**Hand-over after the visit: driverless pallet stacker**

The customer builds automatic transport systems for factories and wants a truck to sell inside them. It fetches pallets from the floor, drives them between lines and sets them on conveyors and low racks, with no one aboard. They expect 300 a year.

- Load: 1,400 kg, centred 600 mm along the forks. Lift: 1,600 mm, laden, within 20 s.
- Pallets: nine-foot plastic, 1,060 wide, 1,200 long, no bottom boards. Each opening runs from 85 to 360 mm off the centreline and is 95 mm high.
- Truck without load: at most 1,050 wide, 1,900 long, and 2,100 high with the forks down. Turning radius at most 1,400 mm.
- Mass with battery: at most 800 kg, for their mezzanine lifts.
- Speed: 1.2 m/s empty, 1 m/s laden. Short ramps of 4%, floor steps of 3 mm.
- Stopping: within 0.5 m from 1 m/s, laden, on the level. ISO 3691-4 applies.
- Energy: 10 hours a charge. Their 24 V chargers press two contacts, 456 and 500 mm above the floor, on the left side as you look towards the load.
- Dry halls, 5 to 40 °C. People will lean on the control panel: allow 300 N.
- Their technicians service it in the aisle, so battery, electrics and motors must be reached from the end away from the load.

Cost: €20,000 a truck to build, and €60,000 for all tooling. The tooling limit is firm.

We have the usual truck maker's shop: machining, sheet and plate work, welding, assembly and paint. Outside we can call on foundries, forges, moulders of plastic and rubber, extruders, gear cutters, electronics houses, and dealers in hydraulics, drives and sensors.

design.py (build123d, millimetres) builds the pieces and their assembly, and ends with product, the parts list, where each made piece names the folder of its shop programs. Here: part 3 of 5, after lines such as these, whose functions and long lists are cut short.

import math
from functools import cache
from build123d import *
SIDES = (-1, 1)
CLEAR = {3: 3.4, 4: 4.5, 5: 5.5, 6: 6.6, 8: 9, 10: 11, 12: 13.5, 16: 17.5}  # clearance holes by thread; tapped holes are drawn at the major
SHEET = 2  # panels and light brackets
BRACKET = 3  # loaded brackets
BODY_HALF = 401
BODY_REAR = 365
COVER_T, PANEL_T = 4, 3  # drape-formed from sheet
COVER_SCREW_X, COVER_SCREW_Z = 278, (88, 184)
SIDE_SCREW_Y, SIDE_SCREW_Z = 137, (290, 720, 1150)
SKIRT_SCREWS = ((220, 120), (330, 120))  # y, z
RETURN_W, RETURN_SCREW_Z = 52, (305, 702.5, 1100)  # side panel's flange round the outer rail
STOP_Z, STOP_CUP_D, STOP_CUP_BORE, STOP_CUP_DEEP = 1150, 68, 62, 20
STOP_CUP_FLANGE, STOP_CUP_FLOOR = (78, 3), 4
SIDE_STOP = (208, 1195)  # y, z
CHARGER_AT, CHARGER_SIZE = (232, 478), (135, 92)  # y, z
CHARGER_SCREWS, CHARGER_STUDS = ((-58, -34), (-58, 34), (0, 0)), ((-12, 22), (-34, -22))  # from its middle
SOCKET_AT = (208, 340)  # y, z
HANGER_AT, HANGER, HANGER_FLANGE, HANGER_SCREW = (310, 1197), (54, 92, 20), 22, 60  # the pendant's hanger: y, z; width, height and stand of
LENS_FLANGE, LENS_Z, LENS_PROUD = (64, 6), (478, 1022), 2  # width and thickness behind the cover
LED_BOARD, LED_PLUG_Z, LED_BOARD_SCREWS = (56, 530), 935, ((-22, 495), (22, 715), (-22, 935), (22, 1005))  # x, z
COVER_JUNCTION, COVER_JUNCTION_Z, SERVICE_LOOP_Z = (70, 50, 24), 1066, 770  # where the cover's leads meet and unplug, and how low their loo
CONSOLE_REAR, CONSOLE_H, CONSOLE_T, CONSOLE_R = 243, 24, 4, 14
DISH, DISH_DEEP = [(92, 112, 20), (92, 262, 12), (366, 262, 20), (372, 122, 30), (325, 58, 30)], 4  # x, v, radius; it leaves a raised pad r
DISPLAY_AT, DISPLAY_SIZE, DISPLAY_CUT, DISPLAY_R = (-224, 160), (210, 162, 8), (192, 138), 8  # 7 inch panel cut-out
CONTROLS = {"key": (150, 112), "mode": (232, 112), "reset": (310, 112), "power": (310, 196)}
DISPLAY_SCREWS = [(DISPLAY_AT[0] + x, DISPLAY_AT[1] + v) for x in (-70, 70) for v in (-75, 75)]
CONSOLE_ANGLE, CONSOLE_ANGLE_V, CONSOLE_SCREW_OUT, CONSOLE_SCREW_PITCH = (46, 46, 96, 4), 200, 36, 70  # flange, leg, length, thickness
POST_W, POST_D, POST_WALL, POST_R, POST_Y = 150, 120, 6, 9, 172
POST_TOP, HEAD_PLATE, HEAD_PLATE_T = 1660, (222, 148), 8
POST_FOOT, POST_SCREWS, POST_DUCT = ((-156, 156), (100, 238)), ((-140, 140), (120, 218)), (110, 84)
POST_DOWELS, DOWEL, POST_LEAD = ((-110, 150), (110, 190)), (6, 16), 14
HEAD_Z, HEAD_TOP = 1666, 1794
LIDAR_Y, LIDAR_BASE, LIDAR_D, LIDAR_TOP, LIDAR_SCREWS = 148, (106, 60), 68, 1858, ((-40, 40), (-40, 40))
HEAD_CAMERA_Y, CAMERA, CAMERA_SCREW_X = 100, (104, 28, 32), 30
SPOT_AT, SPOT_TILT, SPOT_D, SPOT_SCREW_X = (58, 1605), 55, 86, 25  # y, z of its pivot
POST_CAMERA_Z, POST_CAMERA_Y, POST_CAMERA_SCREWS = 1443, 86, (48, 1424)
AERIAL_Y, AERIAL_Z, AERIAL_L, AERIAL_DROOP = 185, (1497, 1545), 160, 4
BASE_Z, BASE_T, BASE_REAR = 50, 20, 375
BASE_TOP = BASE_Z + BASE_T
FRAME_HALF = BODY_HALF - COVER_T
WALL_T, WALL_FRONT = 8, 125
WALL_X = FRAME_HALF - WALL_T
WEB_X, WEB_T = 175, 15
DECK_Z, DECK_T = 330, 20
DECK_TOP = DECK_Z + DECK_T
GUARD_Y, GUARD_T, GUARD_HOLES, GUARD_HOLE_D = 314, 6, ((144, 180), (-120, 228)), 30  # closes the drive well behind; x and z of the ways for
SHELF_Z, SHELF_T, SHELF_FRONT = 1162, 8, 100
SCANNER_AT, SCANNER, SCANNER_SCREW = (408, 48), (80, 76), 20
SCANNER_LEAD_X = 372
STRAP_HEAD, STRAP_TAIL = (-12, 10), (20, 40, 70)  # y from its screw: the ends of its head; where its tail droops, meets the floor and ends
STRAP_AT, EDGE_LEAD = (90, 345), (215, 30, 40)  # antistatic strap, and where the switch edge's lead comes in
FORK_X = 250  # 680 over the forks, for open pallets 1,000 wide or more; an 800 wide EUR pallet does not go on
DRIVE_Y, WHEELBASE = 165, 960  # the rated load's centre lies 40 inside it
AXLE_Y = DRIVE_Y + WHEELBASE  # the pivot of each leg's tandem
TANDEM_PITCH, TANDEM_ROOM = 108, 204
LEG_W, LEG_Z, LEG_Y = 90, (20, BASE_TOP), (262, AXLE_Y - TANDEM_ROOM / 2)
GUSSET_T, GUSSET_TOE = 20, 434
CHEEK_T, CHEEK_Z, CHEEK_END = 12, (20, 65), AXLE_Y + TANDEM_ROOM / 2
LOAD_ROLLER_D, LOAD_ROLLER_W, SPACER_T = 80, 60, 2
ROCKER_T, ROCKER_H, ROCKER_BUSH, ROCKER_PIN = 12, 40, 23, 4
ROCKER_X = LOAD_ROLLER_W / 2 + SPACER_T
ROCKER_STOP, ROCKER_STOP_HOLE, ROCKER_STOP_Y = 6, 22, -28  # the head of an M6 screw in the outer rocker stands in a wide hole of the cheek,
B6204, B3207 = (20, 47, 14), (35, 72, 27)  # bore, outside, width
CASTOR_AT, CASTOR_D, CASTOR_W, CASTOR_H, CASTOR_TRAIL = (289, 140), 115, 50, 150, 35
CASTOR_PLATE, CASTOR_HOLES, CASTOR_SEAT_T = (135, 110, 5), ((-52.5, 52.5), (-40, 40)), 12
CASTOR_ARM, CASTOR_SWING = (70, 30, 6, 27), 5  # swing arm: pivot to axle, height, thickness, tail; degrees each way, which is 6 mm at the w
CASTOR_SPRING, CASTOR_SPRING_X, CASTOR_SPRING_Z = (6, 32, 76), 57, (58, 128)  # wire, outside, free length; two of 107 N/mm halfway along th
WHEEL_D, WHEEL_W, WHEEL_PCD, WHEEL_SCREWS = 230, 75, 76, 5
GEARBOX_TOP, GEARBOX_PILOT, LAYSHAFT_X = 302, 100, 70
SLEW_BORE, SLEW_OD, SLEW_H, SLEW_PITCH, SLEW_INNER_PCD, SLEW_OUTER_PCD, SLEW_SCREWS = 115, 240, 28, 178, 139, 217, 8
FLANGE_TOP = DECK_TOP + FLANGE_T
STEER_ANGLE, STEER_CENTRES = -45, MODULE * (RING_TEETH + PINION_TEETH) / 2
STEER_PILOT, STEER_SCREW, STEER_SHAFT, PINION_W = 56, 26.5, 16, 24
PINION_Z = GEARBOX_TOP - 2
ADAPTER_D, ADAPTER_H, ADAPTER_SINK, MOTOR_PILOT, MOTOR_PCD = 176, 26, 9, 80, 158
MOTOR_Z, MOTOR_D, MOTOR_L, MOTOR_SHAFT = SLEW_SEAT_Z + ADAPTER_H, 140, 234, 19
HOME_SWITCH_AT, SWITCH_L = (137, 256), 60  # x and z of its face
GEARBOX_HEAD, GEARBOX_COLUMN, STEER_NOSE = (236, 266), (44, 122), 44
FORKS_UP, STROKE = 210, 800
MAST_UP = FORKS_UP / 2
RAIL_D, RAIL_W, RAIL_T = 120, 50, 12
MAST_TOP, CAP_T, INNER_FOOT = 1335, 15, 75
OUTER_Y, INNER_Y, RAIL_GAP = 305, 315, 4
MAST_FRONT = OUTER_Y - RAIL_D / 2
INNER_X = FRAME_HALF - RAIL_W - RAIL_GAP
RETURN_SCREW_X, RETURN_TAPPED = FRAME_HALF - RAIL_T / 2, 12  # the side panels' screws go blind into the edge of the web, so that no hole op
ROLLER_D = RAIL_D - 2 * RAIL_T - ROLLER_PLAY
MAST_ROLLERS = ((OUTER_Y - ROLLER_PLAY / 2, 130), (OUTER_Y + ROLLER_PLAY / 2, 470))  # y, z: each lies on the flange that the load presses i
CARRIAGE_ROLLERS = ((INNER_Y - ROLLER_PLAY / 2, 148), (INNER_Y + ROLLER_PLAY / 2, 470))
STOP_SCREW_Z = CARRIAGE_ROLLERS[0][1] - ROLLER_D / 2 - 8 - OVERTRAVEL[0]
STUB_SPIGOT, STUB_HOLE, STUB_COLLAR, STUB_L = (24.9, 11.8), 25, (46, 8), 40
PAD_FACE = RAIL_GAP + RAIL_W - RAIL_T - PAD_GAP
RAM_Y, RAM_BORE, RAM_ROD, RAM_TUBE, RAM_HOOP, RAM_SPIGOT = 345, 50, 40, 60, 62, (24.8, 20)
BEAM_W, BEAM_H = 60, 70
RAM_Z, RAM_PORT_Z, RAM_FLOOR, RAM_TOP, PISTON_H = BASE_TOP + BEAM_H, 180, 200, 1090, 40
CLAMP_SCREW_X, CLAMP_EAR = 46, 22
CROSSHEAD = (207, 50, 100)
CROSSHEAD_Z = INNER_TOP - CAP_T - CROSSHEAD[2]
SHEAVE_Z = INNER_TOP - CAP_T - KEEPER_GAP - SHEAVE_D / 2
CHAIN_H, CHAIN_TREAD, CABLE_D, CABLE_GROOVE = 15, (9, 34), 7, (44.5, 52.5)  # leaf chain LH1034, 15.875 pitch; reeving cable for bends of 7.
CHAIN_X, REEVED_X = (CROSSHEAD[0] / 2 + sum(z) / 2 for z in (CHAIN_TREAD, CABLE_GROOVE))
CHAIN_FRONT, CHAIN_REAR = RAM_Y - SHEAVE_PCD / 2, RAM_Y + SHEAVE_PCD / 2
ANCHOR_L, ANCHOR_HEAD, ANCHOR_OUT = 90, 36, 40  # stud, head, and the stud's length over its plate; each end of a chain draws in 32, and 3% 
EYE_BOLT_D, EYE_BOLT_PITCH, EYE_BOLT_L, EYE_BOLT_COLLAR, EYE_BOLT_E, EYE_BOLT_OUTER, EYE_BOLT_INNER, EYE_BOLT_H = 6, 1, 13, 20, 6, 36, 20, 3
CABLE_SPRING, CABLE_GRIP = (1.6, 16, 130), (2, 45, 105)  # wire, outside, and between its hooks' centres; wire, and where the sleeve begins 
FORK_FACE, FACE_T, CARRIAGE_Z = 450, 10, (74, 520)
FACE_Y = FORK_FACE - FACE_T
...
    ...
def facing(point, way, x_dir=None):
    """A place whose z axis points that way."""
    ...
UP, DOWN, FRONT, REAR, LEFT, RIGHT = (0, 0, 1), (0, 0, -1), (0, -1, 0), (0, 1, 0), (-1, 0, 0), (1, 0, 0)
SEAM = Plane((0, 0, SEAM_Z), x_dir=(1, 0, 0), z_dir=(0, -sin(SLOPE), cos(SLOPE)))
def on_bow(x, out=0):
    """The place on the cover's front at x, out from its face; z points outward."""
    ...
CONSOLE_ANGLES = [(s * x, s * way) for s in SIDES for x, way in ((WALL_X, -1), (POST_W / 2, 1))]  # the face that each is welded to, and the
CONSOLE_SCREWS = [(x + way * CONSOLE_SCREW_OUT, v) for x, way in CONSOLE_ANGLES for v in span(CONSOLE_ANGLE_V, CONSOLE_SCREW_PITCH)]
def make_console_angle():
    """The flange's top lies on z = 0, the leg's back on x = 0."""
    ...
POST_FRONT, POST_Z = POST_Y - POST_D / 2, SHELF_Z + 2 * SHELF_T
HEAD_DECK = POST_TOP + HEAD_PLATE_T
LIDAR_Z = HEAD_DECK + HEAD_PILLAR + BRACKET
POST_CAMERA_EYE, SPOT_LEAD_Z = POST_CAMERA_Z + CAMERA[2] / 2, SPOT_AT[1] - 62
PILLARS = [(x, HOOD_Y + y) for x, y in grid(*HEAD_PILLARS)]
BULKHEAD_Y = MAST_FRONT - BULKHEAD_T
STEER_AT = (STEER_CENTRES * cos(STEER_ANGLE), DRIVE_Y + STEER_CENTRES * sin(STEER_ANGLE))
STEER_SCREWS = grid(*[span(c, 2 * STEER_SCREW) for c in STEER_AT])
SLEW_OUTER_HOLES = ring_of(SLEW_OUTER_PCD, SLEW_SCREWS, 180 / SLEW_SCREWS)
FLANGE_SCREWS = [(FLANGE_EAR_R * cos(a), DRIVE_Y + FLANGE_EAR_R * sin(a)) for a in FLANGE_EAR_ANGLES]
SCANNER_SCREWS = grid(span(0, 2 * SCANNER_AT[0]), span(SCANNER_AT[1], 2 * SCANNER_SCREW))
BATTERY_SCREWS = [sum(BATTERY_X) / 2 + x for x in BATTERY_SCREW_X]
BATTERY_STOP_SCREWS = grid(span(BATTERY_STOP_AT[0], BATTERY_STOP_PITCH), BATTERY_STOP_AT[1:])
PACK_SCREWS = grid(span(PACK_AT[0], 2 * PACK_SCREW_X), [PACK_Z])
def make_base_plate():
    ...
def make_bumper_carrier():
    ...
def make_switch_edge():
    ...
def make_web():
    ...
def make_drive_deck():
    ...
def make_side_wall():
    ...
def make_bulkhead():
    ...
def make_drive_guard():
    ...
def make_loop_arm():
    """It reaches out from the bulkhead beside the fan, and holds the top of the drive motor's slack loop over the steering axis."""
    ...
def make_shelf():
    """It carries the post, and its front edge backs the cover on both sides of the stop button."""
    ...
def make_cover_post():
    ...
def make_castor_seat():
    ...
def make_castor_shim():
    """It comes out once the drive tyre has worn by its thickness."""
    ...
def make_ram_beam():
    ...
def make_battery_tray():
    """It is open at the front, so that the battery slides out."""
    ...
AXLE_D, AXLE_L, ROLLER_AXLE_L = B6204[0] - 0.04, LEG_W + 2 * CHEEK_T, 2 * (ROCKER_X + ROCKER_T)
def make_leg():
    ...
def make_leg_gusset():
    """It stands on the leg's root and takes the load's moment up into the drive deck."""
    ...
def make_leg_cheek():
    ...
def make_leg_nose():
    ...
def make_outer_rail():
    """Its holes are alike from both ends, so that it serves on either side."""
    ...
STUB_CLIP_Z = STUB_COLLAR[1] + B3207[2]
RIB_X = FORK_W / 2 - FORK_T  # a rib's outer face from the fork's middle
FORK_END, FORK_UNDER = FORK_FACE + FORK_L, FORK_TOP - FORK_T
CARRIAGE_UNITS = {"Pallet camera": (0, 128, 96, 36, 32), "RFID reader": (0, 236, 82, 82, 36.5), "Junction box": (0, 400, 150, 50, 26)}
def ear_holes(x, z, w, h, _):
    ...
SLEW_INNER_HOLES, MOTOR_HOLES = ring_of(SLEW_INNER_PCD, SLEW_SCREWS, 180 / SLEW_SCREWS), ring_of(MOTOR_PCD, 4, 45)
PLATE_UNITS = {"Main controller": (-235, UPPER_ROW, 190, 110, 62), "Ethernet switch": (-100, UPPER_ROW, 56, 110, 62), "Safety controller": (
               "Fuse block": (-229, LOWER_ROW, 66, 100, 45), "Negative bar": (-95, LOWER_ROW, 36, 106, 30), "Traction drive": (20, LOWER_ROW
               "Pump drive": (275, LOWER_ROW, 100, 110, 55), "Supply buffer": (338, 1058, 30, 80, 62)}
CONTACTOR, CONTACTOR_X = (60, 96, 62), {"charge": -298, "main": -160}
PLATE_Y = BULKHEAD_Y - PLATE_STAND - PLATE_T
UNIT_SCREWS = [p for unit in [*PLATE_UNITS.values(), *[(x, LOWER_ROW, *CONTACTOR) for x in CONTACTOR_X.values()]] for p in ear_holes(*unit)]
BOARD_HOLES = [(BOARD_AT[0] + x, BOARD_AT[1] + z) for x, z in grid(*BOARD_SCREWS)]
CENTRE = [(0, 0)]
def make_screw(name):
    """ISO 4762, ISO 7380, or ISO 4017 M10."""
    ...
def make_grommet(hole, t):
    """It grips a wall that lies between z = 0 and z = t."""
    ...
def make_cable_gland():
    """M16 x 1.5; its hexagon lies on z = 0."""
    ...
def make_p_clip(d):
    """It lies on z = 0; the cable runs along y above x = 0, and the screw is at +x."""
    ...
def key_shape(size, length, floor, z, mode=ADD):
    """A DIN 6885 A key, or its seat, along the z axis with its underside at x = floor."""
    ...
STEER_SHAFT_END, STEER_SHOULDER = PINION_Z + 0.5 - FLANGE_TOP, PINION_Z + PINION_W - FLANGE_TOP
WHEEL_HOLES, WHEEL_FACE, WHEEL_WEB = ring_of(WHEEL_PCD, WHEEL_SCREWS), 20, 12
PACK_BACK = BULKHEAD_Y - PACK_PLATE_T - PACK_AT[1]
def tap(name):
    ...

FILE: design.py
def make_wheel_rim():
    half, web = WHEEL_W / 2, WHEEL_FACE - WHEEL_WEB
    with BuildPart() as rim:
        turned([(45, web), (156, web, 8), (164, -half), (180, -half), (180, half), (164, half), (158, WHEEL_FACE, 6), (45, WHEEL_FACE)])
        rods(CLEAR[10], WHEEL_HOLES, (web, WHEEL_FACE), CUT)
    return rim.part


def make_wheel_tyre():
    half = WHEEL_W / 2
    with BuildPart() as tyre:
        turned([(180, -half), (WHEEL_D, 2 - half, 6), (WHEEL_D, half - 2, 6), (180, half)])
    return tyre.part


def race(out):
    """The slewing ring's roller track, from below upward."""
    return [(SLEW_PITCH + out, 0), (SLEW_PITCH + out, 7), (SLEW_PITCH + 14 + out, SLEW_H / 2), (SLEW_PITCH + out, SLEW_H - 7), (SLEW_PITCH + out, SLEW_H)]


def make_slewing_inner_ring():
    with BuildPart() as ring:
        turned([(SLEW_BORE, SLEW_H), (SLEW_BORE, 0), *race(-0.1)])
        rods(CLEAR[8], SLEW_INNER_HOLES, (0, SLEW_H), CUT)
    return ring.part


def make_slewing_outer_ring():
    with BuildPart() as ring:
        turned([(SLEW_OD, SLEW_H), (SLEW_OD, 0), *race(0.1)])
        tap("Slewing outer ring")
    return ring.part


MOTOR_GLANDS = [(MOTOR_GLAND_R * sin(angle), -MOTOR_GLAND_R * cos(angle)) for angle in MOTOR_GLAND_ANGLES]


def make_traction_motor():
    """The housing; its flange stands on z = 0."""
    with BuildPart() as motor:
        turned([(B6205[1], -4), (MOTOR_PILOT - RUNNING, -4), (MOTOR_PILOT - RUNNING, 0), (ADAPTER_D, 0), (ADAPTER_D, 12), (MOTOR_D, 12), (MOTOR_D, MOTOR_L, 6), (27, MOTOR_L), (27, MOTOR_L - 4),
                (B6205[1], MOTOR_L - 4), (B6205[1], MOTOR_L - 20), (126, MOTOR_L - 20), (126, 16), (B6205[1], 16)])
        block(span(0, TERMINAL_W), (-91, -50), TERMINAL_Z, 8)
        rods(126, CENTRE, TERMINAL_Z, CUT)
        rods(13, MOTOR_GLANDS, (TERMINAL_Z[1], TERMINAL_OUT))
        rods(CLEAR[8], MOTOR_HOLES, (0, 12), CUT)
    return motor.part


MOTOR_KEY, STEER_KEY = (6, 25, MOTOR_SHAFT / 2 - 3.5, -24), (5, 20, STEER_SHAFT / 2 - 3, STEER_SHOULDER - PINION_W / 2)  # size, length, floor, z


def make_traction_rotor():
    with BuildPart() as rotor:
        rods(MOTOR_SHAFT - 0.02, CENTRE, (-MOTOR_SHAFT_L, 0))
        rods(B6205[0] - RUNNING, CENTRE, (0, MOTOR_L + BRAKE_H - 2))
        rods(32, CENTRE, (B6205[2] + 0.1, MOTOR_BEARINGS[1] - 0.1))
        rods(71, CENTRE, (45, 185))
        rods(84, CENTRE, (MOTOR_L + 4, MOTOR_L + 12))  # brake disc
        rods(12, CENTRE, (MOTOR_L, MOTOR_L + BRAKE_H + 15))
        key_shape(*MOTOR_KEY, CUT)
    return rotor.part


def make_motor_stator():
    with BuildPart() as stator:
        turned([(72, 45), (78, 45), (78, 22, 6), (116, 22, 6), (116, 45), (126, 45), (126, 185), (116, 185), (116, 208, 6), (78, 208, 6), (78, 185), (72, 185)])
    return stator.part


def make_motor_brake():
    with BuildPart() as brake:
        turned([(27, 0), (BRAKE_D, 0), (BRAKE_D, BRAKE_H, 3), (27, BRAKE_H), (27, 12.3), (86, 12.3), (86, 3.7), (27, 3.7)])
    return brake.part


def make_motor_encoder():
    with BuildPart() as encoder:
        turned([(12.2, 0), (58, 0), (58, ENCODER_H, 3), (14, ENCODER_H), (14, ENCODER_H + 8), (0, ENCODER_H + 8), (0, 17), (12.2, 17)])
    return encoder.part


def make_steering_motor():
    """Servo motor on its planetary head; the flange stands on z = 0."""
    with BuildPart() as motor:
        block(span(0, 70), span(0, 70), (0, 10), 6)
        turned([(22.1, -STEER_NOSE), (STEER_PILOT - 2, -STEER_NOSE), (STEER_PILOT, 1 - STEER_NOSE), (STEER_PILOT, 0), (60, 0), (60, 80), (0, 80), (0, 0), (22.1, 0)])
        with BuildSketch(Plane.XY.offset(80)):
            RectangleRounded(60, 60, 8, rotation=45)
        extrude(amount=STEER_TOP - 88)
        rods(16, STEER_PLUGS, (80, STEER_TOP))
        rods(CLEAR[6], grid(*[span(0, 2 * STEER_SCREW)] * 2), (0, 10), CUT)
    return motor.part


def make_steering_shaft():
    with BuildPart() as shaft:
        rods(22, CENTRE, (STEER_SHOULDER, -0.1))
        rods(STEER_SHAFT - 0.02, CENTRE, (STEER_SHAFT_END, STEER_SHOULDER))
        key_shape(*STEER_KEY, CUT)
        tap("Steering shaft")
    return shaft.part


# ---------------------------------------------------------------- castors, rollers and hydraulics


@cache
def make_castor_plate():
    with BuildPart() as plate:
        block(span(0, CASTOR_PLATE[0]), span(0, CASTOR_PLATE[1]), (CASTOR_UNDER, CASTOR_H), 10)
        rods(CLEAR[10], grid(*CASTOR_HOLES), (CASTOR_UNDER, CASTOR_H), CUT)
        turned([(0, CASTOR_UNDER), (84, CASTOR_UNDER), (84, 136.1), (40, 136.1), (40, 127.9), (60, 127.9), (60, 122), (0, 122)])  # swivel race and king pin
    return plate.part


@cache
def make_castor_fork():
    """The posts inside the springs end the arm's swing upward, and the bar over its tail downward."""
    length, high, t, tail = CASTOR_ARM
    inner, (y, z), head = CASTOR_ARM_X + t + 0.2, CASTOR_PIVOT, CASTOR_SPRING_Z[1]
    post = z + (CASTOR_POST / 2 - y) * sin(CASTOR_SWING) + (CASTOR_STUB - z) * cos(CASTOR_SWING)
    bar = z + tail * sin(CASTOR_SWING) + high / 2 * cos(CASTOR_SWING)
    with BuildPart() as fork:
        with BuildSketch(Plane.YZ):
            outline([(y - tail, head), (y - tail, z - high / 2, 10), (y + high / 2, z - high / 2, 10), (y + high / 2, head)])
        extrude(amount=inner + t, both=True)
        block((-inner, inner), (y - tail, 0), (0, head), mode=CUT)
        block((-inner, inner), (y - tail, y - tail + 10), (bar, head))
        block(span(0, 2 * (inner + t)), (y - tail, 0), (head, head + 8))
        block(span(0, 2 * CASTOR_LEDGE[0]), span(0, CASTOR_LEDGE[1]), (head, head + 8), 8)
        rods(90, CENTRE, (head, head + 8))
        rods(40.1, CENTRE, (head, head + 8), CUT)
        rods(CASTOR_POST, grid(span(0, 2 * CASTOR_SPRING_X), [0]), (post, head))
        rod(CASTOR_PIN, (-inner, y, z), (inner, y, z))
    return fork.part


@cache
def make_castor_arm():
    length, high, t, tail = CASTOR_ARM
    (y, z), seat = CASTOR_PIVOT, CASTOR_SPRING_Z[0]
    with BuildPart() as arm:
        with BuildSketch(Plane.YZ):
            outline([(y - tail, z + high / 2), (y - tail, z - high / 2, 10), (CASTOR_TRAIL + high / 2, z - high / 2, 14), (CASTOR_TRAIL + high / 2, z + high / 2, 14)])
            holes(CASTOR_PIN + 0.1, [CASTOR_PIVOT])
        extrude(amount=CASTOR_ARM_X + t, both=True)
        block(span(0, 2 * CASTOR_LEDGE[0]), span(0, CASTOR_LEDGE[1]), (seat - 8, seat), 8)
        block(span(0, 2 * CASTOR_ARM_X), span(0, 2 * CASTOR_D), (0, CASTOR_D), mode=CUT)
        rods(CASTOR_POST, grid(span(0, 2 * CASTOR_SPRING_X), [0]), (seat, CASTOR_STUB))
        rod(CASTOR_AXLE, (-CASTOR_ARM_X, CASTOR_TRAIL, z), (CASTOR_ARM_X, CASTOR_TRAIL, z))
    return arm.part


@cache
def make_castor_wheel():
    half, bore = CASTOR_W / 2, CASTOR_AXLE + 0.1
    with BuildPart() as wheel:
        turned([(bore, -half - 2.8), (34, -half - 2.8), (34, -half), (CASTOR_D, -half, 5), (CASTOR_D, half, 5), (34, half), (34, half + 2.8), (bore, half + 2.8)])
    return wheel.part

@cache
def make_load_roller():
    half, seat, bore = LOAD_ROLLER_W / 2, LOAD_ROLLER_W / 2 - B6204[2], B6204[1] - 0.02  # N7
    with BuildPart() as roller:
        turned([(40, -seat), (bore, -seat), (bore, -half), (LOAD_ROLLER_D, -half, 3), (LOAD_ROLLER_D, half, 3), (bore, half), (bore, seat), (40, seat)])
    return roller.part


@cache
def make_roller_tyre():
    """A mast roller's outer ring, in the stub's coordinates."""
    z0, z1 = STUB_COLLAR[1] + 1, STUB_L - 0.5
    with BuildPart() as tyre:
        turned([(ROLLER_RACE + 0.1, z0), (ROLLER_D, z0, 3), (ROLLER_D, z1, 3), (ROLLER_RACE + 0.1, z1)])
    return tyre.part


def make_ram_barrel():
    """Its foot stands on z = 0."""
    (spigot, deep), floor, top, port = RAM_SPIGOT, RAM_FLOOR - RAM_Z, RAM_TOP - RAM_Z, RAM_PORT_Z - RAM_Z
    gland = floor + STROKE + PISTON_H
    with BuildPart() as barrel:
        turned([(0, -deep), (spigot - 2, -deep), (spigot, 1 - deep), (spigot, 0), (RAM_TUBE, 0), (RAM_TUBE, gland), (RAM_TUBE + 8, gland), (RAM_TUBE + 8, top, 3), (RAM_ROD + 0.1, top), (RAM_ROD + 0.1, gland),
                (RAM_BORE, gland), (RAM_BORE, floor), (20, floor), (20, port - 8), (0, port - 8)])
        rod(28, (20, 0, port), (48, 0, port))  # hose-burst valve, port G3/8
        rod(10, (0, 0, port), (48, 0, port), CUT)
        tap("Ram barrel")
    return barrel.part


ROD_L = CROSSHEAD_Z - RAM_FLOOR


def make_ram_rod():
    (spigot, high) = RAM_SPIGOT
    with BuildPart() as ram:
        turned([(0, 0), (RAM_BORE - 0.1, 0), (RAM_BORE - 0.1, PISTON_H), (RAM_ROD, PISTON_H), (RAM_ROD, ROD_L), (spigot, ROD_L), (spigot, ROD_L + high - 1), (spigot - 2, ROD_L + high), (0, ROD_L + high)])
        rod(8, (0, -spigot, ROD_L + high / 2), (0, spigot, ROD_L + high / 2), CUT)
    return ram.part


@cache
def make_chain_anchor():
    """The head stands on z = 0; the chain's last links lie between its cheeks."""
    with BuildPart() as anchor:
        block(span(0, 22), span(0, 18), (0, ANCHOR_HEAD), 2)
        block(span(0, CHAIN_H + 0.5), span(0, 18), (14, ANCHOR_HEAD), mode=CUT)
        rods(16, CENTRE, (-ANCHOR_L, 0))
    return anchor.part


def make_power_pack():
    """Tank, manifold with gear pump and valves, and motor; drawn about the manifold's middle."""
    low, high = span(0, PACK_BLOCK[1])
    with BuildPart() as pack:
        block(span(0, PACK_BLOCK[0]), (-60, PACK_BACK), (low, high), 4)
        turned([(0, low - 220), (130, low - 220, 16), (130, low), (0, low)])
        turned([(0, low - 217), (124, low - 217, 13), (124, low - 3), (0, low - 3)], CUT)
        block(span(0, 60), span(0, 50), (-110, low), 10)  # gear pump
        rod(30, (0, -63, low - 30), (0, -84, low - 30))  # filler and breather
        rod(36, (VALVE_X, -60, 0), (VALVE_X, VALVE_END, 0))  # lowering valve
        rod(22, (26, -60, 0), (26, -88, 0))  # relief valve
        rod(24, (0, 0, 0), (PACK_PORT, 0, 0))  # port G3/8
        rod(10, (0, 0, 0), (PACK_PORT, 0, 0), CUT)
        rod(10, (0, 0, 5), (0, 0, -110), CUT)
        turned([(0, high), (125, high), (125, PUMP_TOP - 14, 8), (0, PUMP_TOP - 14)])
        for x in span(0, 2 * PUMP_STUD_X):
            rod(14, (x, -40, PUMP_TOP - 40), (x, PUMP_STUD_Y, PUMP_TOP - 40))
        tap("Power pack")
    return pack.part


# ---------------------------------------------------------------- battery, electrics and sensors

UNITS = {**PLATE_UNITS, **CARRIAGE_UNITS, "Contactor": (0, LOWER_ROW, *CONTACTOR)}


def make_battery():
    with BuildPart() as battery:
        block(span(0, BATTERY_X[1] - BATTERY_X[0]), span(0, BATTERY_Y[1] - BATTERY_Y[0]), (0, BATTERY_H), 6)
        rods(20, BATTERY_POSTS, (BATTERY_H, BATTERY_H + PLUG_H))
        (width, reach, high), front = BATTERY_HANDLE, (BATTERY_Y[0] - BATTERY_Y[1]) / 2
        folded([(-width / 2, front), (-width / 2, front - reach), (width / 2, front - reach), (width / 2, front)], 4, 6, Plane.XY, span(high, 20))
        tap("Battery")
    return battery.part


def edge_plugs(name, out=PLUG_H):
    """The mouths of the sockets in a unit's edge."""
    ((x, y), places), (_, _, w, h, depth) = EDGE_PLUGS[name], UNITS[name]
    return [(x * (w / 2 + out) + abs(y) * at, y * (h / 2 + out) + abs(x) * at, depth / 2) for at in places]


def plug_places(name):
    """A unit's plugs and studs, row by row from the upper left."""
    (columns, rows), (_, _, w, h, _) = PLUGS[name], UNITS[name]
    return [((k + 0.5) * w / columns - w / 2, h / 2 - (j + 0.5) * h / rows) for j in range(rows) for k in range(columns)]


@cache
def make_unit(name):
    """A housing with two ears; its back lies on z = 0."""
    _, _, w, h, depth = UNITS[name]
    ears = ear_holes(0, 0, w, h, depth)
    with BuildPart() as unit:
        block(span(0, w), span(0, h), (0, depth), 4)
        for x, y in ears:
            block(span(x, EAR), (0, y + math.copysign(EAR / 2, y)), (0, EAR_T), 3)
        rods(CLEAR[4], ears, (0, EAR_T), CUT)
        if name in EDGE_PLUGS:
            for root, mouth in zip(edge_plugs(name, -2), edge_plugs(name)):
                rod(14, root, mouth)
        else:
            rods(14, plug_places(name), (depth, depth + PLUG_H))
        if name in ("Pallet camera", "RFID reader"):
            block(span(0, w - 12), span(0, h - 12), (1 - FACE_T, 0), 5)  # its window
    return unit.part


def make_cover_junction():
    """Its back lies on z = 0. The two sockets toward -x take the service loop."""
    w, h, depth = COVER_JUNCTION
    with BuildPart() as junction:
        block(span(0, w), span(0, h), (0, depth), 4)
        rods(14, COVER_PLUGS, (depth, depth + PLUG_H))
    return junction.part


def make_fan():
    with BuildPart() as fan:
        with BuildSketch():
            RectangleRounded(80, 80, 4)
            Circle(38, mode=CUT)
            holes(CLEAR[4], grid(*[span(0, 2 * FAN_SCREW)] * 2))
            Circle(17)
            with PolarLocations(27, 7):
                Rectangle(25, 5, rotation=25)
        extrude(amount=FAN_DEEP)
    return fan.part


def make_speaker():
    with BuildPart() as speaker:
        block(span(0, 76), span(0, 76), (0, EAR_T), 6)
        turned([(0, 0), (66, 0), (66, 8), (44, 22), (44, SPEAKER_DEEP), (0, SPEAKER_DEEP)])
        turned([(0, 0), (60, 0), (16, 14), (0, 14)], CUT)
        rods(CLEAR[4], grid(*[span(0, 2 * SPEAKER_SCREW)] * 2), (0, EAR_T), CUT)
    return speaker.part


@cache
def make_proximity_switch():
    """Its face lies on z = 0."""
    with BuildPart() as switch:
        turned([(0, 0), (10.5, 0), (10.5, 0.5), (12, 0.5), (12, SWITCH_L), (0, SWITCH_L)])
    return switch.part


def make_wire_encoder():
    """Its back lies on y = 0, and the wire leaves upward."""
    wire = WIRE_AT[1] - RAM_Y - BEAM_W / 2
    with BuildPart() as encoder:
        block(span(0, ENCODER_BOX), (0, ENCODER_BOX), span(0, ENCODER_BOX), 4)
        block(span(0, 2 * ENCODER_SCREW_X + 14), (0, EAR_T), span(0, 20))
        rods(12, [(0, wire)], (0, ENCODER_OUT))
        rods(12, [(18, 14)], (0, ENCODER_OUT - 4))  # plug
        for s in SIDES:
            rod(CLEAR[5], (s * ENCODER_SCREW_X, 0, 0), (s * ENCODER_SCREW_X, EAR_T, 0), CUT)
    return encoder.part


def make_antistatic_strap():
    """Its screwed head; the tail, which trails on the floor, is among the cables."""
    with BuildPart() as strap:
        block(span(0, 25), STRAP_HEAD, (-BRACKET, 0))
        rods(CLEAR[6], CENTRE, (-BRACKET, 0), CUT)
    return strap.part


@cache
def make_tip_sensor():
    """It hangs under z = 0 and looks along +y."""
    w, length, h = TIP_SENSOR
    with BuildPart() as sensor:
        block(span(0, w), span(0, length), (-h, 0), 3)
        rod(16, (0, 0, -h / 2), (0, length / 2 + 1, -h / 2))
        with Locations(*[Pos(x, 0, -h) * Rot(180, 0, 0) for x in span(0, 2 * TIP_SCREW_X)]):
            CounterBoreHole(CLEAR[4] / 2, 4, 4)
    return sensor.part


@cache
def make_scanner():
    with BuildPart() as scanner:
        turned([(0, 0), (SCANNER[0], 0), (SCANNER[0], SCANNER_BASE, 3), (0, SCANNER_BASE)])
        tap("Scanner")
    return scanner.part


@cache
def make_scanner_window():
    d, high = SCANNER
    with BuildPart() as window:
        turned([(0, SCANNER_BASE), (d - 22, SCANNER_BASE), (d - 6, high - 8), (d, high - 8), (d, high, 3), (0, high)])
    return window.part


def make_lidar():
    size, high = LIDAR_BASE
    with BuildPart() as lidar:
        block(span(0, size), span(0, size), (0, high), 10)
        chamfer(lidar.edges().group_by(Axis.Z)[-1], 5)
        block(span(0, 70), (-size / 2, 2 - size / 2), (14, 40), mode=CUT)  # status panel
        tap("Lidar")
    return lidar.part


def make_lidar_window():
    foot, top = LIDAR_BASE[1], LIDAR_TOP - LIDAR_Z
    with BuildPart() as window:
        turned([(0, foot), (LIDAR_D + 8, foot), (LIDAR_D + 8, foot + 6), (LIDAR_D, foot + 6), (LIDAR_D, top - 9), (LIDAR_D + 10, top - 9), (LIDAR_D + 10, top, 4), (0, top)])
    return window.part


@cache
def make_camera():
    """It stands on z = 0 and looks along -y."""
    w, deep, h = CAMERA
    with BuildPart() as camera:
        with BuildSketch(Plane.XZ):
            patch(span(0, w), (0, h), 9)
        extrude(amount=deep / 2, both=True)
        for x, d in ((-34, 14), (-8, 10), (34, 14)):
            rod(d, (x, -deep / 2, h / 2), (x, 2 - deep / 2, h / 2), CUT)
        tap("Camera")
    return camera.part


def make_spot_lamp():
    """Drawn about its pivot; it shines along +z."""
    with BuildPart() as lamp:
        turned([(0, -SPOT_HALF), (SPOT_D - 16, -SPOT_HALF, 6), (SPOT_D, -8, 10), (SPOT_D, SPOT_HALF, 2), (SPOT_LENS, SPOT_HALF), (SPOT_LENS, SPOT_HALF - 5), (0, SPOT_HALF - 5)])
        rod(16, (-SPOT_D / 2 - 2, 0, 0), (SPOT_D / 2 + 2, 0, 0))
        tap("Spot lamp")
    return lamp.part


def make_spot_lens():
    with BuildPart() as lens:
        turned([(0, SPOT_HALF - 5), (SPOT_LENS, SPOT_HALF - 5), (SPOT_LENS, SPOT_HALF), (SPOT_LENS / 2, SPOT_HALF + 4, 60), (0, SPOT_HALF + 4)])
    return lens.part


@cache
def make_aerial():
    """Its foot stands on z = 0; the rod leans toward -y."""
    with BuildPart() as aerial:
        rods(AERIAL_STUD[0], CENTRE, (-AERIAL_STUD[1], 0))
        hexagon(14, (0, 8))
        rods(13, CENTRE, (8, 26))
        with Locations(Pos(0, 0, 24) * Rot(AERIAL_DROOP, 0, 0)):
            Cone(5.5, 4.5, AERIAL_L - 24, align=ON)
        fillet(aerial.edges().sort_by(Axis.Z)[-1], 3)
    return aerial.part


def make_display():
    """Its bezel lies on z = 0."""
    w, h, t = DISPLAY_SIZE
    with BuildPart() as display:
        block(span(0, w), span(0, h), (0, t), DISPLAY_R)
        chamfer(display.edges().group_by(Axis.Z)[-1], 2)
        block(span(0, DISPLAY_CUT[0] - 2), span(0, DISPLAY_CUT[1] - 2), (-DISPLAY_DEEP, 0), DISPLAY_R)
        block(span(0, SCREEN[0] + 2 * SCREEN_ROOM), span(0, SCREEN[1] + 2 * SCREEN_ROOM), (t - 3, t), mode=CUT)
        tap("Display")
    return display.part


def make_screen():
    with BuildPart() as screen:
        block(span(0, SCREEN[0]), span(0, SCREEN[1]), (DISPLAY_SIZE[2] - 3, DISPLAY_SIZE[2] - 1))
    return screen.part


@cache
def make_control(kind):
    """A 22 mm panel device; its collar lies on z = 0."""
    with BuildPart() as control:
        turned([(0, -BUTTON_DEEP), (BUTTON_D - 3, -BUTTON_DEEP), (BUTTON_D - 3, -13), (BUTTON_D, -13), (BUTTON_D, 0), (29.5, 0), (29.5, 8, 2), (0, 8)])
        if kind == "key":
            rods(16, CENTRE, (8, 16))
            with BuildSketch(Plane.YZ):
                outline([(-4, 16), (4, 16), (4, 22), (11, 24, 4), (11, 42, 8), (-11, 42, 8), (-11, 24, 4), (-4, 22)])
            extrude(amount=1.5, both=True)
        elif kind == "mode":
            rods(23, CENTRE, (8, 13))
            block(span(0, 7), span(0, 26), (13, 26), 3)
        elif kind == "socket":
            turned([(0, 8), (36, 8), (36, 18, 3), (0, 18)])  # its dust cap
        else:
            turned([(0, 8), (23, 8), (23, 13, 4), (0, 13)])
    return control.part


@cache
def make_button_nut():
    with BuildPart() as nut:
        sleeve(BUTTON_D, 29, (0, BUTTON_NUT))
        rods(3, ring_of(29, 6), (0, BUTTON_NUT), CUT)
    return nut.part


@cache
def make_stop_body():
    with BuildPart() as body:
        turned([(0, -13), (BUTTON_D, -13), (BUTTON_D, 0), (29.5, 0), (29.5, 11, 1.2), (18.3, 11), (18.3, 5), (0, 5)])
    return body.part


@cache
def make_stop_head():
    with BuildPart() as head:
        turned([(0, 5), (18.3, 5), (18.3, 20), (40, 20, 1.5), (40, 39, 9.5), (0, 39)])
    return head.part


@cache
def make_stop_contacts():
    with BuildPart() as contacts:
        block(span(0, 29.5), span(0, 29.5), (-19, -13), 2)
        block(span(0, 19.7), span(0, 38), (-STOP_DEEP, -19))
    return contacts.part


def make_charging_block():
    """Drawn in y and z as seen from inside the body; its back lies on z = 0, its face below."""
    with BuildPart() as pad:
        block(span(0, CHARGER_SIZE[0]), span(0, CHARGER_SIZE[1]), (-CHARGER_T, 0), 10)
        for y, z in CHARGER_STUDS:
            block(span(6, CHARGER_BAR[0]), span(z, CHARGER_BAR[1]), (-CHARGER_T, 4 - CHARGER_T), 3, CUT)
        rods(14, CHARGER_STUDS, (0, CHARGER_STUD_L))
        rods(CLEAR[5], CHARGER_SCREWS, (-CHARGER_T, 0), CUT)
        rods(10, CHARGER_SCREWS, (-CHARGER_T, -CHARGER_SINK), CUT)
    return pad.part


@cache
def make_charging_bar():
    with BuildPart() as bar:
        block(span(6, CHARGER_BAR[0]), span(0, CHARGER_BAR[1]), (-CHARGER_T - 1, 4 - CHARGER_T), 3)
    return bar.part


# ---------------------------------------------------------------- the load; each is drawn about its middle


def make_pallet():
    """A ribbed deck on nine hollow feet."""
    wall = 5
    with BuildPart() as pallet:
        block(span(0, PALLET[0]), span(0, PALLET[1]), (0, PALLET_DECK), 25)
        with BuildSketch():
            with GridLocations(0, PALLET[1] / 12, 1, 12):
                Rectangle(PALLET[0] - 50, PALLET[1] / 12 - wall)
        extrude(amount=PALLET_DECK - wall, mode=CUT)
        for inset, mode in ((0, ADD), (wall, CUT)):
            with BuildSketch(Plane.XY.offset(PALLET_DECK)) as feet:
                with GridLocations((PALLET[0] - FOOT[0]) / 2, (PALLET[1] - FOOT[1]) / 2, 3, 3):
                    RectangleRounded(FOOT[0] - 2 * inset, FOOT[1] - 2 * inset, 25 - inset)
            extrude(feet.sketch, -PALLET_DECK - PALLET_FOOT + inset, taper=3, mode=mode)
    return pallet.part


def make_box_base():
    inner = [size - 2 * BOX_WALL for size in BOX]
    with BuildPart() as base:
        block(span(0, BOX[0]), span(0, BOX[1]), (0, BOX_BASE), 30)
        block(span(0, inner[0]), span(0, inner[1]), (BOX_WALL, BOX_BASE), 15, CUT)
        with BuildSketch(Plane.XZ):
            outline(both_sides([(BOX_DIP[0] / 2, BOX_BASE - BOX_DIP[1]), (BOX_DIP[0] / 2 + 40, BOX_BASE)]))
        extrude(amount=BOX[1], both=True, mode=CUT)
        with Locations(*[(s * BOX[0] / 2, 0, BOX_BASE / 2) for s in SIDES]):
            with GridLocations(0, 180, 1, 6):
                Box(BOX_WALL, 150, BOX_BASE - 70, mode=CUT)
    return base.part


def make_box_sleeve():
    inner, zs = [size - 2 * BOX_WALL - 1 for size in BOX], (BOX_WALL, BOX_H - BOX_WALL)
    with BuildPart() as walls:
        block(span(0, inner[0]), span(0, inner[1]), zs, 15)
        block(span(0, inner[0] - 10), span(0, inner[1] - 10), zs, 10, CUT)
    return walls.part


def make_box_lid():
    with BuildPart() as lid:
        block(span(0, BOX[0]), span(0, BOX[1]), (BOX_H - LID_H, BOX_H), 30)
        block(span(0, BOX[0] - 2 * BOX_WALL), span(0, BOX[1] - 2 * BOX_WALL), (BOX_H - LID_H, BOX_H - BOX_WALL), 15, CUT)
    return lid.part


# ---------------------------------------------------------------- where the copies stand

HERE, MAST, CARRIAGE = Location(), level(MAST_UP), level(FORKS_UP)
FLIP = Rot(0, 180, 0)
DRIVE = Pos(0, DRIVE_Y, 0)
AXLE = facing((0, DRIVE_Y, WHEEL_Z), RIGHT)
MOTOR = DRIVE * level(MOTOR_Z)
STEERING = Pos(*STEER_AT, FLANGE_TOP)
PINION = STEERING * Rot(0, 0, STEER_ANGLE + 180)  # a tooth points at the steering axis
PACK = Pos(*PACK_AT, PACK_Z)
BATTERY = Pos(sum(BATTERY_X) / 2, sum(BATTERY_Y) / 2, DECK_TOP + SHEET)
DISH_W = CONSOLE_H - DISH_DEEP
DESK = SEAM.location * level(DISH_W)
DISPLAY = DESK * Pos(*DISPLAY_AT)
LIDAR = Pos(0, LIDAR_Y, LIDAR_Z)
SPOT = Pos(0, *SPOT_AT) * Rot(90 + SPOT_TILT, 0, 0)
CHARGER = along(-FRAME_HALF) * Pos(*CHARGER_AT)
PANEL_X = BODY_HALF + SHEET
SOCKET = facing((-PANEL_X, *SOCKET_AT), LEFT)
HANGER_PLACE = facing((-PANEL_X, *HANGER_AT), LEFT, FRONT)
STOP_CUP = facing((0, 0, STOP_Z), FRONT)
LENS_BACK = COVER_T + LENS_FLANGE[1]
LED_BOARD_Y = LENS_BACK + BOARD_STAND + BOARD_T
PLATE, BULKHEAD, FACE = across(PLATE_Y), across(BULKHEAD_Y), CARRIAGE * across(FACE_Y)
BOARD_PLACE = PLATE * Pos(*BOARD_AT, BOARD_STAND)
ENCODER = Pos(WIRE_AT[0], RAM_Y + BEAM_W / 2, ENCODER_Z)
PALLET_PLACE = CARRIAGE * Pos(0, LOAD_FRONT + PALLET[1] / 2, FORK_TOP)
BOX_PLACE = PALLET_PLACE * level(PALLET_DECK)


def on(place, points, z=0, down=False):
    """Copies at points of a place's own plane."""
    return [place * Pos(x, y, z) * (FLIP if down else HERE) for x, y in points]


def outward(x, y, z):
    """A left and a right place, each pointing away from the middle."""
    return [facing((s * x, y, z), (s, 0, 0)) for s in SIDES]


def unit_place(name):
    return (FACE if name in CARRIAGE_UNITS else PLATE) * Pos(*UNITS[name][:2])


MAST_STUBS = [MAST * at for y, z in MAST_ROLLERS for at in outward(INNER_X, y, z)]
CARRIAGE_STUBS = [CARRIAGE * at for y, z in CARRIAGE_ROLLERS for at in outward(ROLLER_PLATE_X, y, z)]
SHEAVES = [MAST * at for at in outward(CROSSHEAD[0] / 2, RAM_Y, SHEAVE_Z)]
CASTORS = [Pos(s * CASTOR_AT[0], CASTOR_AT[1], 0) for s in SIDES]
LOAD_AXLES = outward(FORK_X, AXLE_Y, LOAD_ROLLER_D / 2)
TANDEMS = [Pos(s * FORK_X, AXLE_Y, LOAD_ROLLER_D / 2) for s in SIDES]
ROLLER_AXLES = [at * facing((0, y, 0), RIGHT) for at in TANDEMS for y in span(0, TANDEM_PITCH)]
LOAD_BEARINGS = [at * turn * level(LOAD_ROLLER_W / 2 - B6204[2]) for at in ROLLER_AXLES for turn in (HERE, FLIP)]
ROCKERS = [tandem * at for tandem in TANDEMS for at in pair_along(ROCKER_X, ROCKER_T)]
EYES = [Pos(s * REEVED_X, CHAIN_FRONT, DECK_TOP) for s in SIDES]
HOOK = CABLE_SPRING[1] / 2 - CABLE_SPRING[0]
CABLE_SPRINGS = [at * level((EYE_BOLT_OUTER + EYE_BOLT_INNER) / 2 + HOOK) for at in EYES]
JUNCTION = facing((0, COVER_T, COVER_JUNCTION_Z), REAR)
FORKS = [CARRIAGE * Pos(s * FORK_X, 0, 0) for s in SIDES]
ANCHORS = [*[Pos(s * CHAIN_X, CHAIN_FRONT, DECK_TOP) for s in SIDES], *[CARRIAGE * Pos(s * CHAIN_X, CHAIN_REAR, LUG_Z + LUG_T) for s in SIDES]]
STOPS = [STOP_CUP * level(-STOP_CUP_DEEP), *outward(PANEL_X, *SIDE_STOP)]
SCANNERS = [Pos(s * SCANNER_AT[0], SCANNER_AT[1], BASE_TOP) for s in SIDES]
CAMERAS = [Pos(0, HEAD_CAMERA_Y, HEAD_DECK), Pos(0, POST_CAMERA_Y, POST_CAMERA_Z)]
SWITCHES = [facing((HOME_SWITCH_AT[0], DRIVE_Y, HOME_SWITCH_AT[1]), RIGHT), facing((LOW_SWITCH_AT[0], INNER_Y - RAIL_D / 2 - 3, LOW_SWITCH_AT[1]), FRONT), CARRIAGE * facing((VANE_X + VANE_GAP, PALLET_SWITCH_Y, PALLET_SWITCH_Z), RIGHT)]
SWITCH_LUG_PLACE = CARRIAGE * along(SWITCH_LUG_X) * Pos(PALLET_SWITCH_Y, PALLET_SWITCH_Z)
CASTOR_SEATS = [at * level(CASTOR_H + SHEET) * Rot(0, 0, 90 - 90 * s) for s, at in zip(SIDES, CASTORS)]
SCANNER_CLIPS = [at * Pos(SCANNER_LEAD_X - CASTOR_AT[0], 0, CASTOR_SEAT_T) * Rot(0, 0, 180) for at in CASTOR_SEATS]
CARRIAGE_CLIPS = [FACE * Pos(s * CARRIAGE_CLIP[0], CARRIAGE_CLIP[1]) * Rot(0, 0, 90 - 90 * s) for s in SIDES]
BULKHEAD_CLIPS = [BULKHEAD * Pos(s * REEVED_HOLE[0], z) * Rot(0, 0, 90 + 90 * s) for s in SIDES for z in REEVED_CLIP_Z]
CAMERA_SCREWS = grid(span(0, 2 * CAMERA_SCREW_X), [0])

AT = {
    "Web": pair_along(WEB_X, WEB_T),
    "Side wall": pair_along(WALL_X, WALL_T),
    "Cover post": [on_bow(s * COVER_SCREW_X, -COVER_T - WALL_T) for s in SIDES],
    "Castor seat": CASTOR_SEATS,
    "Skirt": pair_along(FRAME_HALF, COVER_T),
    "Leg": [Pos(s * FORK_X, 0, 0) for s in SIDES],
    "Leg gusset": pair_along(FORK_X - GUSSET_T / 2, GUSSET_T),
    "Leg cheek": [tandem * at for tandem in TANDEMS for at in pair_along(LEG_W / 2, CHEEK_T)],
    "Leg nose": [Pos(s * FORK_X, CHEEK_END, CHEEK_Z[1] - BASE_T) for s in SIDES],
    "Outer rail": [facing((-FRAME_HALF, OUTER_Y, MAST_TOP), DOWN, REAR), facing((FRAME_HALF, OUTER_Y, BASE_TOP), UP, REAR)],
    "Console angle": [DESK * Pos(x, CONSOLE_ANGLE_V, -CONSOLE_T) * Rot(0, 0, 90 - 90 * way) for x, way in CONSOLE_ANGLES],
    "Castor shim": [at * level(CASTOR_H) for at in CASTORS],
    "Castor plate": CASTORS,
    "Castor fork": CASTORS,
    "Castor arm": CASTORS,
    "Castor spring": [at * Pos(s * CASTOR_SPRING_X, 0, CASTOR_SPRING_Z[0]) for at in CASTORS for s in SIDES],
    "Castor wheel": [at * facing((0, CASTOR_TRAIL, CASTOR_D / 2), RIGHT) for at in CASTORS],
    "Load roller": ROLLER_AXLES,
    "Roller axle": ROLLER_AXLES,
    "Rocker": ROCKERS,
    "Rocker bush": ROCKERS,
    "Rocker pin": [at * Pos(x, y, 0) for at in TANDEMS for x in span(0, ROLLER_AXLE_L - ROCKER_T) for y in span(0, TANDEM_PITCH)],
    "Load axle": LOAD_AXLES,
    "Load bearing inner": LOAD_BEARINGS,
    "Load bearing outer": LOAD_BEARINGS,
    "Roller spacer": [at * level(B6204[2]) for at in LOAD_BEARINGS],
    "Axle pin": [Pos(s * (FORK_X + (LEG_W + CHEEK_T) / 2), AXLE_Y, sum(CHEEK_Z) / 2) for s in SIDES],
    "Wheel bearing": [AXLE * level(x) for x in WHEEL_BEARINGS],
    "Layshaft bearing": [DRIVE * Pos(LAYSHAFT_X, 0, z) for z in LAY_BEARINGS],
    "Motor bearing": [MOTOR * level(z) for z in MOTOR_BEARINGS],
    "Roller stub": MAST_STUBS + CARRIAGE_STUBS + SHEAVES,
    "Shaft circlip": [at * level(STUB_CLIP_Z) for at in MAST_STUBS + CARRIAGE_STUBS + SHEAVES],
    "Roller race": MAST_STUBS + CARRIAGE_STUBS,
    "Roller tyre": MAST_STUBS + CARRIAGE_STUBS,
    "Thrust pad": [at * level(PAD_FACE) for at in MAST_STUBS + CARRIAGE_STUBS],
    "Eye bolt": [at * Rot(0, 0, 90) for at in EYES],
    "Cable spring": CABLE_SPRINGS,
    "Cable grip": [at * level(CABLE_SPRING[2] + HOOK - 0.2) for at in CABLE_SPRINGS],
    "Sheave": SHEAVES,
    "Sheave bearing inner": SHEAVES,
    "Sheave bearing outer": SHEAVES,
    "Bore circlip": [at * level(STUB_CLIP_Z) for at in SHEAVES],
    "Roller plate": [CARRIAGE * at for at in pair_along(ROLLER_PLATE_X - ROLLER_PLATE_T, ROLLER_PLATE_T)],
    "Chain lug": [CARRIAGE * level(LUG_Z + LUG_T) * FLIP, CARRIAGE * level(LUG_Z)],
    "Fork": FORKS,
    "Fork rib": [fork * at for fork in FORKS for at in pair_along(RIB_X - RIB_T, RIB_T)],
    "Fork tip": [at * level(FORK_UNDER - TIP_T) for at in FORKS],
    "Fork conduit": [at * facing((-s * TIP_LEAD_X, FORK_FACE + 2, FORK_UNDER - CONDUIT[0] / 2), REAR) for s, at in zip(SIDES, FORKS)],
    "Pallet buffer": [at * Pos(0, FORK_FACE, BUFFER_Z) for at in FORKS],
    "Tip sensor": [at * Pos(0, TIP_SENSOR_Y, FORK_UNDER) for at in FORKS],
    "Chain anchor": [at * level(ANCHOR_OUT) for at in ANCHORS],
    "Anchor lock nut": ANCHORS,
    "Anchor nut": [at * level(-LUG_T) * FLIP for at in ANCHORS[2:]],
    "Proximity switch": SWITCHES,
    "Switch nut": [facing((WEB_X + WEB_T, DRIVE_Y, HOME_SWITCH_AT[1]), RIGHT), BULKHEAD * Pos(*LOW_SWITCH_AT), SWITCH_LUG_PLACE * level(SWITCH_LUG[2])],
    "Plate standoff": on(BULKHEAD, grid(*PLATE_SCREWS)),
    "Contactor": on(PLATE, grid(CONTACTOR_X.values(), [LOWER_ROW])),
    "Board standoff": on(PLATE, BOARD_HOLES) + on(across(LENS_BACK), LED_BOARD_SCREWS, down=True),
    "Cable gland": on(BULKHEAD, [(s * REEVED_HOLE[0], REEVED_HOLE[1]) for s in SIDES]) + on(HERE, LOOP_GLANDS, LOOP_Z, down=True) + on(CARRIAGE, grid(span(0, 2 * REEVED_X), [CHAIN_REAR]), LUG_Z + LUG_T),
    "Scanner clip": SCANNER_CLIPS,
    "Carriage clip": CARRIAGE_CLIPS,
    "Bulkhead clip": BULKHEAD_CLIPS,

    "Guard grommet": on(across(GUARD_Y), GUARD_HOLES),
    "Post grommet": on(across(POST_FRONT + POST_WALL), grid([0], (POST_CAMERA_EYE, SPOT_LEAD_Z))),
    "Post dowel": on(HERE, POST_DOWELS, SHELF_Z),
    "Hood washer": on(HERE, PILLARS, HEAD_TOP),
    "Head pillar": on(HERE, PILLARS, HEAD_DECK) + on(HERE, PILLARS, LIDAR_Z),
    "Aerial": [facing((s * POST_W / 2, AERIAL_Y, z), (s, 0, 0), (0, s, 0)) for z in AERIAL_Z for s in SIDES],
    "Scanner": SCANNERS,
    "Scanner window": SCANNERS,
    "Stop button": STOPS,
    "Stop head": STOPS,
    "Stop contacts": STOPS,
    "Stop nut": [at * level(-t) * FLIP for at, t in zip(STOPS, (STOP_CUP_FLOOR, SHEET, SHEET))],
    "Button nut": on(DESK, CONTROLS.values(), -CONSOLE_T, down=True) + [SOCKET * level(-SHEET) * FLIP],
    "Charging bar": on(CHARGER, [(0, z) for _, z in CHARGER_STUDS]),
}

# Screws in metal are set with medium threadlocker; those through ABS and acrylic carry a nylon patch instead.
FASTENERS = {  # name: standard, places
    "Castor screw": ("ISO4017 M10x20", [p for at in CASTORS for p in on(at, grid(*CASTOR_HOLES), CASTOR_UNDER, down=True)]),
    "Rocker stop": (f"ISO4762 M{ROCKER_STOP}x10", outward(FORK_X + ROLLER_AXLE_L / 2, AXLE_Y + ROCKER_STOP_Y, LOAD_ROLLER_D / 2)),
    "Wheel screw": ("ISO4762 M10x25", on(AXLE, WHEEL_HOLES, WHEEL_FACE - WHEEL_WEB, down=True)),
    "Adapter screw": ("ISO4762 M8x80", on(MOTOR, SLEW_INNER_HOLES, -ADAPTER_SINK)),
    "Motor screw": ("ISO4762 M8x30", on(MOTOR, MOTOR_HOLES, 12)),
    "Slewing screw": ("ISO4762 M8x40", on(DRIVE, SLEW_OUTER_HOLES, FLANGE_TOP)),
    "Flange screw": ("ISO4762 M12x35", on(HERE, FLANGE_SCREWS, FLANGE_TOP)),
    "Steering screw": ("ISO4762 M6x25", on(HERE, STEER_SCREWS, FLANGE_TOP + 10)),
    "Pinion screw": ("ISO4762 M6x16", on(HERE, [STEER_AT], PINION_Z - WASHER[3], down=True)),
    "Ram screw": ("ISO4762 M10x90", on(HERE, [(0, RAM_Y)], BASE_Z, down=True)),
    "Clamp screw": ("ISO4762 M6x35", [facing((s * CLAMP_SCREW_X, RAM_Y + CLAMP_EAR, DECK_Z + DECK_T / 2), REAR) for s in SIDES]),
    "Carriage stop": ("ISO4762 M10x12", [MAST * at * FLIP for at in outward(INNER_X - RAIL_T, CARRIAGE_ROLLERS[0][0], STOP_SCREW_Z)]),
    "Pack screw": ("ISO4762 M10x20", on(BULKHEAD, PACK_SCREWS, down=True)),
    "Pack plate screw": ("ISO4762 M6x12", on(BULKHEAD, grid(*PACK_PLATE_SCREWS), PACK_PLATE_T)),
    "Battery stop screw": ("ISO4762 M6x25", on(HERE, BATTERY_STOP_SCREWS, DECK_TOP + BATTERY_STOP[2])),
    "Battery screw": ("ISO4762 M6x10", on(HERE, grid(BATTERY_SCREWS, [BULKHEAD_Y - 38]), BATTERY_TOP + BRACKET) + on(BULKHEAD, grid(BATTERY_SCREWS, [BATTERY_TOP + 26]), BRACKET)),
    "Plate screw": ("ISO4762 M6x16", on(PLATE, grid(*PLATE_SCREWS))),
    "Unit screw": ("ISO4762 M4x10", on(PLATE, UNIT_SCREWS, EAR_T)),
    "Board screw": ("ISO4762 M3x6", on(PLATE, BOARD_HOLES, BOARD_STAND + BOARD_T) + on(across(LED_BOARD_Y), LED_BOARD_SCREWS, down=True)),
    "Fan screw": ("ISO4762 M4x30", on(BULKHEAD, grid(*[span(c, 2 * FAN_SCREW) for c in FAN_AT]), FAN_DEEP)),
    "Speaker screw": ("ISO4762 M4x10", on(BULKHEAD, grid(*[span(c, 2 * SPEAKER_SCREW) for c in SPEAKER_AT]), EAR_T)),
    "Encoder screw": ("ISO4762 M5x10", [ENCODER * facing((s * ENCODER_SCREW_X, EAR_T, 0), REAR) for s in SIDES]),
    "Wire screw": ("ISO4762 M5x10", on(CARRIAGE, [WIRE_AT], LUG_Z, down=True)),
    "Clip screw": ("ISO4762 M5x10", [at * Pos(d / 2 + CLIP_SCREW, 0, CLIP_LEGS) for d, clips in ((6, SCANNER_CLIPS), (SENSOR_LEAD, CARRIAGE_CLIPS), (CABLE_D, BULKHEAD_CLIPS)) for at in clips]),
    "Strap screw": ("ISO7380 M6x12", on(HERE, [STRAP_AT], BASE_Z - BRACKET, down=True)),
    "Sensor screw": ("ISO4762 M4x10", on(FACE, [p for unit in CARRIAGE_UNITS.values() for p in ear_holes(*unit)], EAR_T)),
    "Flap screw": ("ISO7380 M4x10", on(FACE, [(FLAP_X + x, z) for x, z in grid(*FLAP_SCREWS)], -FACE_T - FLAP_T, down=True)),
    "Tip screw": ("ISO4762 M4x30", [p for at in AT["Tip sensor"] for p in on(at, grid(span(0, 2 * TIP_SCREW_X), [0]), 4 - TIP_SENSOR[2], down=True)]),
    "Post screw": ("ISO4762 M8x16", on(HERE, grid(*POST_SCREWS), POST_Z)),
    "Lidar screw": ("ISO4762 M5x10", on(LIDAR, grid(*LIDAR_SCREWS), -BRACKET, down=True)),
    "Head camera screw": ("ISO7380 M4x16", on(CAMERAS[0], CAMERA_SCREWS, -HEAD_PLATE_T, down=True)),
    "Post camera screw": ("ISO7380 M4x10", on(CAMERAS[1], CAMERA_SCREWS, -BRACKET, down=True)),
    "Bracket screw": ("ISO7380 M5x10", on(across(POST_FRONT), grid(span(0, 2 * SPOT_SCREW_X), [SPOT_AT[1]]) + grid(span(0, 2 * POST_CAMERA_SCREWS[0]), POST_CAMERA_SCREWS[1:]), BRACKET)),
    "Spot screw": ("ISO4762 M6x12", outward(SPOT_D / 2 + 2 + BRACKET, *SPOT_AT)),
    "Hood screw": ("ISO7380 M6x12", on(HERE, PILLARS, HEAD_TOP + WASHER[3])),
    "Charger screw": ("ISO4762 M5x16", on(CHARGER, CHARGER_SCREWS, -CHARGER_SINK, down=True)),
    "Cover screw": ("ISO7380 M5x12", [*[level(z) * on_bow(s * COVER_SCREW_X) for s in SIDES for z in COVER_SCREW_Z], *[at for z in SIDE_SCREW_Z for at in outward(PANEL_X, SIDE_SCREW_Y, z)]]),
    "Scanner screw": ("ISO4762 M5x30", on(HERE, SCANNER_SCREWS, BASE_Z, down=True)),
    "Panel screw": ("ISO7380 M5x12", [*[at for y, z in SKIRT_SCREWS for at in outward(BODY_HALF, y, z)], *on(across(BODY_REAR + SHEET), grid(span(0, 2 * RETURN_SCREW_X), RETURN_SCREW_Z), down=True)]),
    "Hanger screw": ("ISO7380 M4x6", on(HANGER_PLACE, grid([0], span(0, 2 * HANGER_SCREW)), SHEET)),
    "Display screw": ("ISO4762 M4x10", on(DESK, DISPLAY_SCREWS, -CONSOLE_T, down=True)),
    "Console screw": ("ISO7380 M4x8", on(DESK, CONSOLE_SCREWS)),
}
AT.update({name: places for name, (_, places) in FASTENERS.items()})
SCREW = {name: standard for name, (standard, _) in FASTENERS.items()}


if __name__ == "__main__":
    assembly = Compound(children=[
        level(BASE_Z) * make_base_plate(),  # Base plate-1
        HERE * make_bumper_carrier(),  # Bumper carrier-1
        HERE * make_switch_edge(),  # Switch edge-1
        *[at * make_web() for at in AT["Web"]],  # Web
        level(DECK_Z) * make_drive_deck(),  # Drive deck-1
        *[at * make_side_wall() for at in AT["Side wall"]],  # Side wall
        across(MAST_FRONT) * make_bulkhead(),  # Bulkhead-1
        level(LOOP_Z) * make_loop_arm(),  # Loop arm-1
        *[at * make_cable_gland() for at in AT["Cable gland"]],  # Cable gland
        *[at * make_p_clip(6) for at in AT["Scanner clip"]],  # Scanner clip
        *[at * make_p_clip(SENSOR_LEAD) for at in AT["Carriage clip"]],  # Carriage clip
        *[at * make_p_clip(CABLE_D) for at in AT["Bulkhead clip"]],  # Bulkhead clip
        *[at * make_screw(SCREW["Clip screw"]) for at in AT["Clip screw"]],  # Clip screw
        across(GUARD_Y) * make_drive_guard(),  # Drive guard-1
        *[at * make_grommet(GUARD_HOLE_D, GUARD_T) for at in AT["Guard grommet"]],  # Guard grommet
        level(SHELF_Z) * make_shelf(),  # Shelf-1
        *[at * make_cover_post() for at in AT["Cover post"]],  # Cover post
        *[at * make_castor_seat() for at in AT["Castor seat"]],  # Castor seat
        Pos(0, RAM_Y, BASE_TOP) * make_ram_beam(),  # Ram beam-1
        *[at * make_leg() for at in AT["Leg"]],  # Leg
        *[at * make_leg_gusset() for at in AT["Leg gusset"]],  # Leg gusset
        *[at * make_leg_cheek() for at in AT["Leg cheek"]],  # Leg cheek
        *[at * make_leg_nose() for at in AT["Leg nose"]],  # Leg nose
        *[at * make_outer_rail() for at in AT["Outer rail"]],  # Outer rail
        *[at * make_console_angle() for at in AT["Console angle"]],  # Console angle
        level(DECK_TOP) * make_battery_tray(),  # Battery tray-1
        *[at * make_castor_shim() for at in AT["Castor shim"]],  # Castor shim
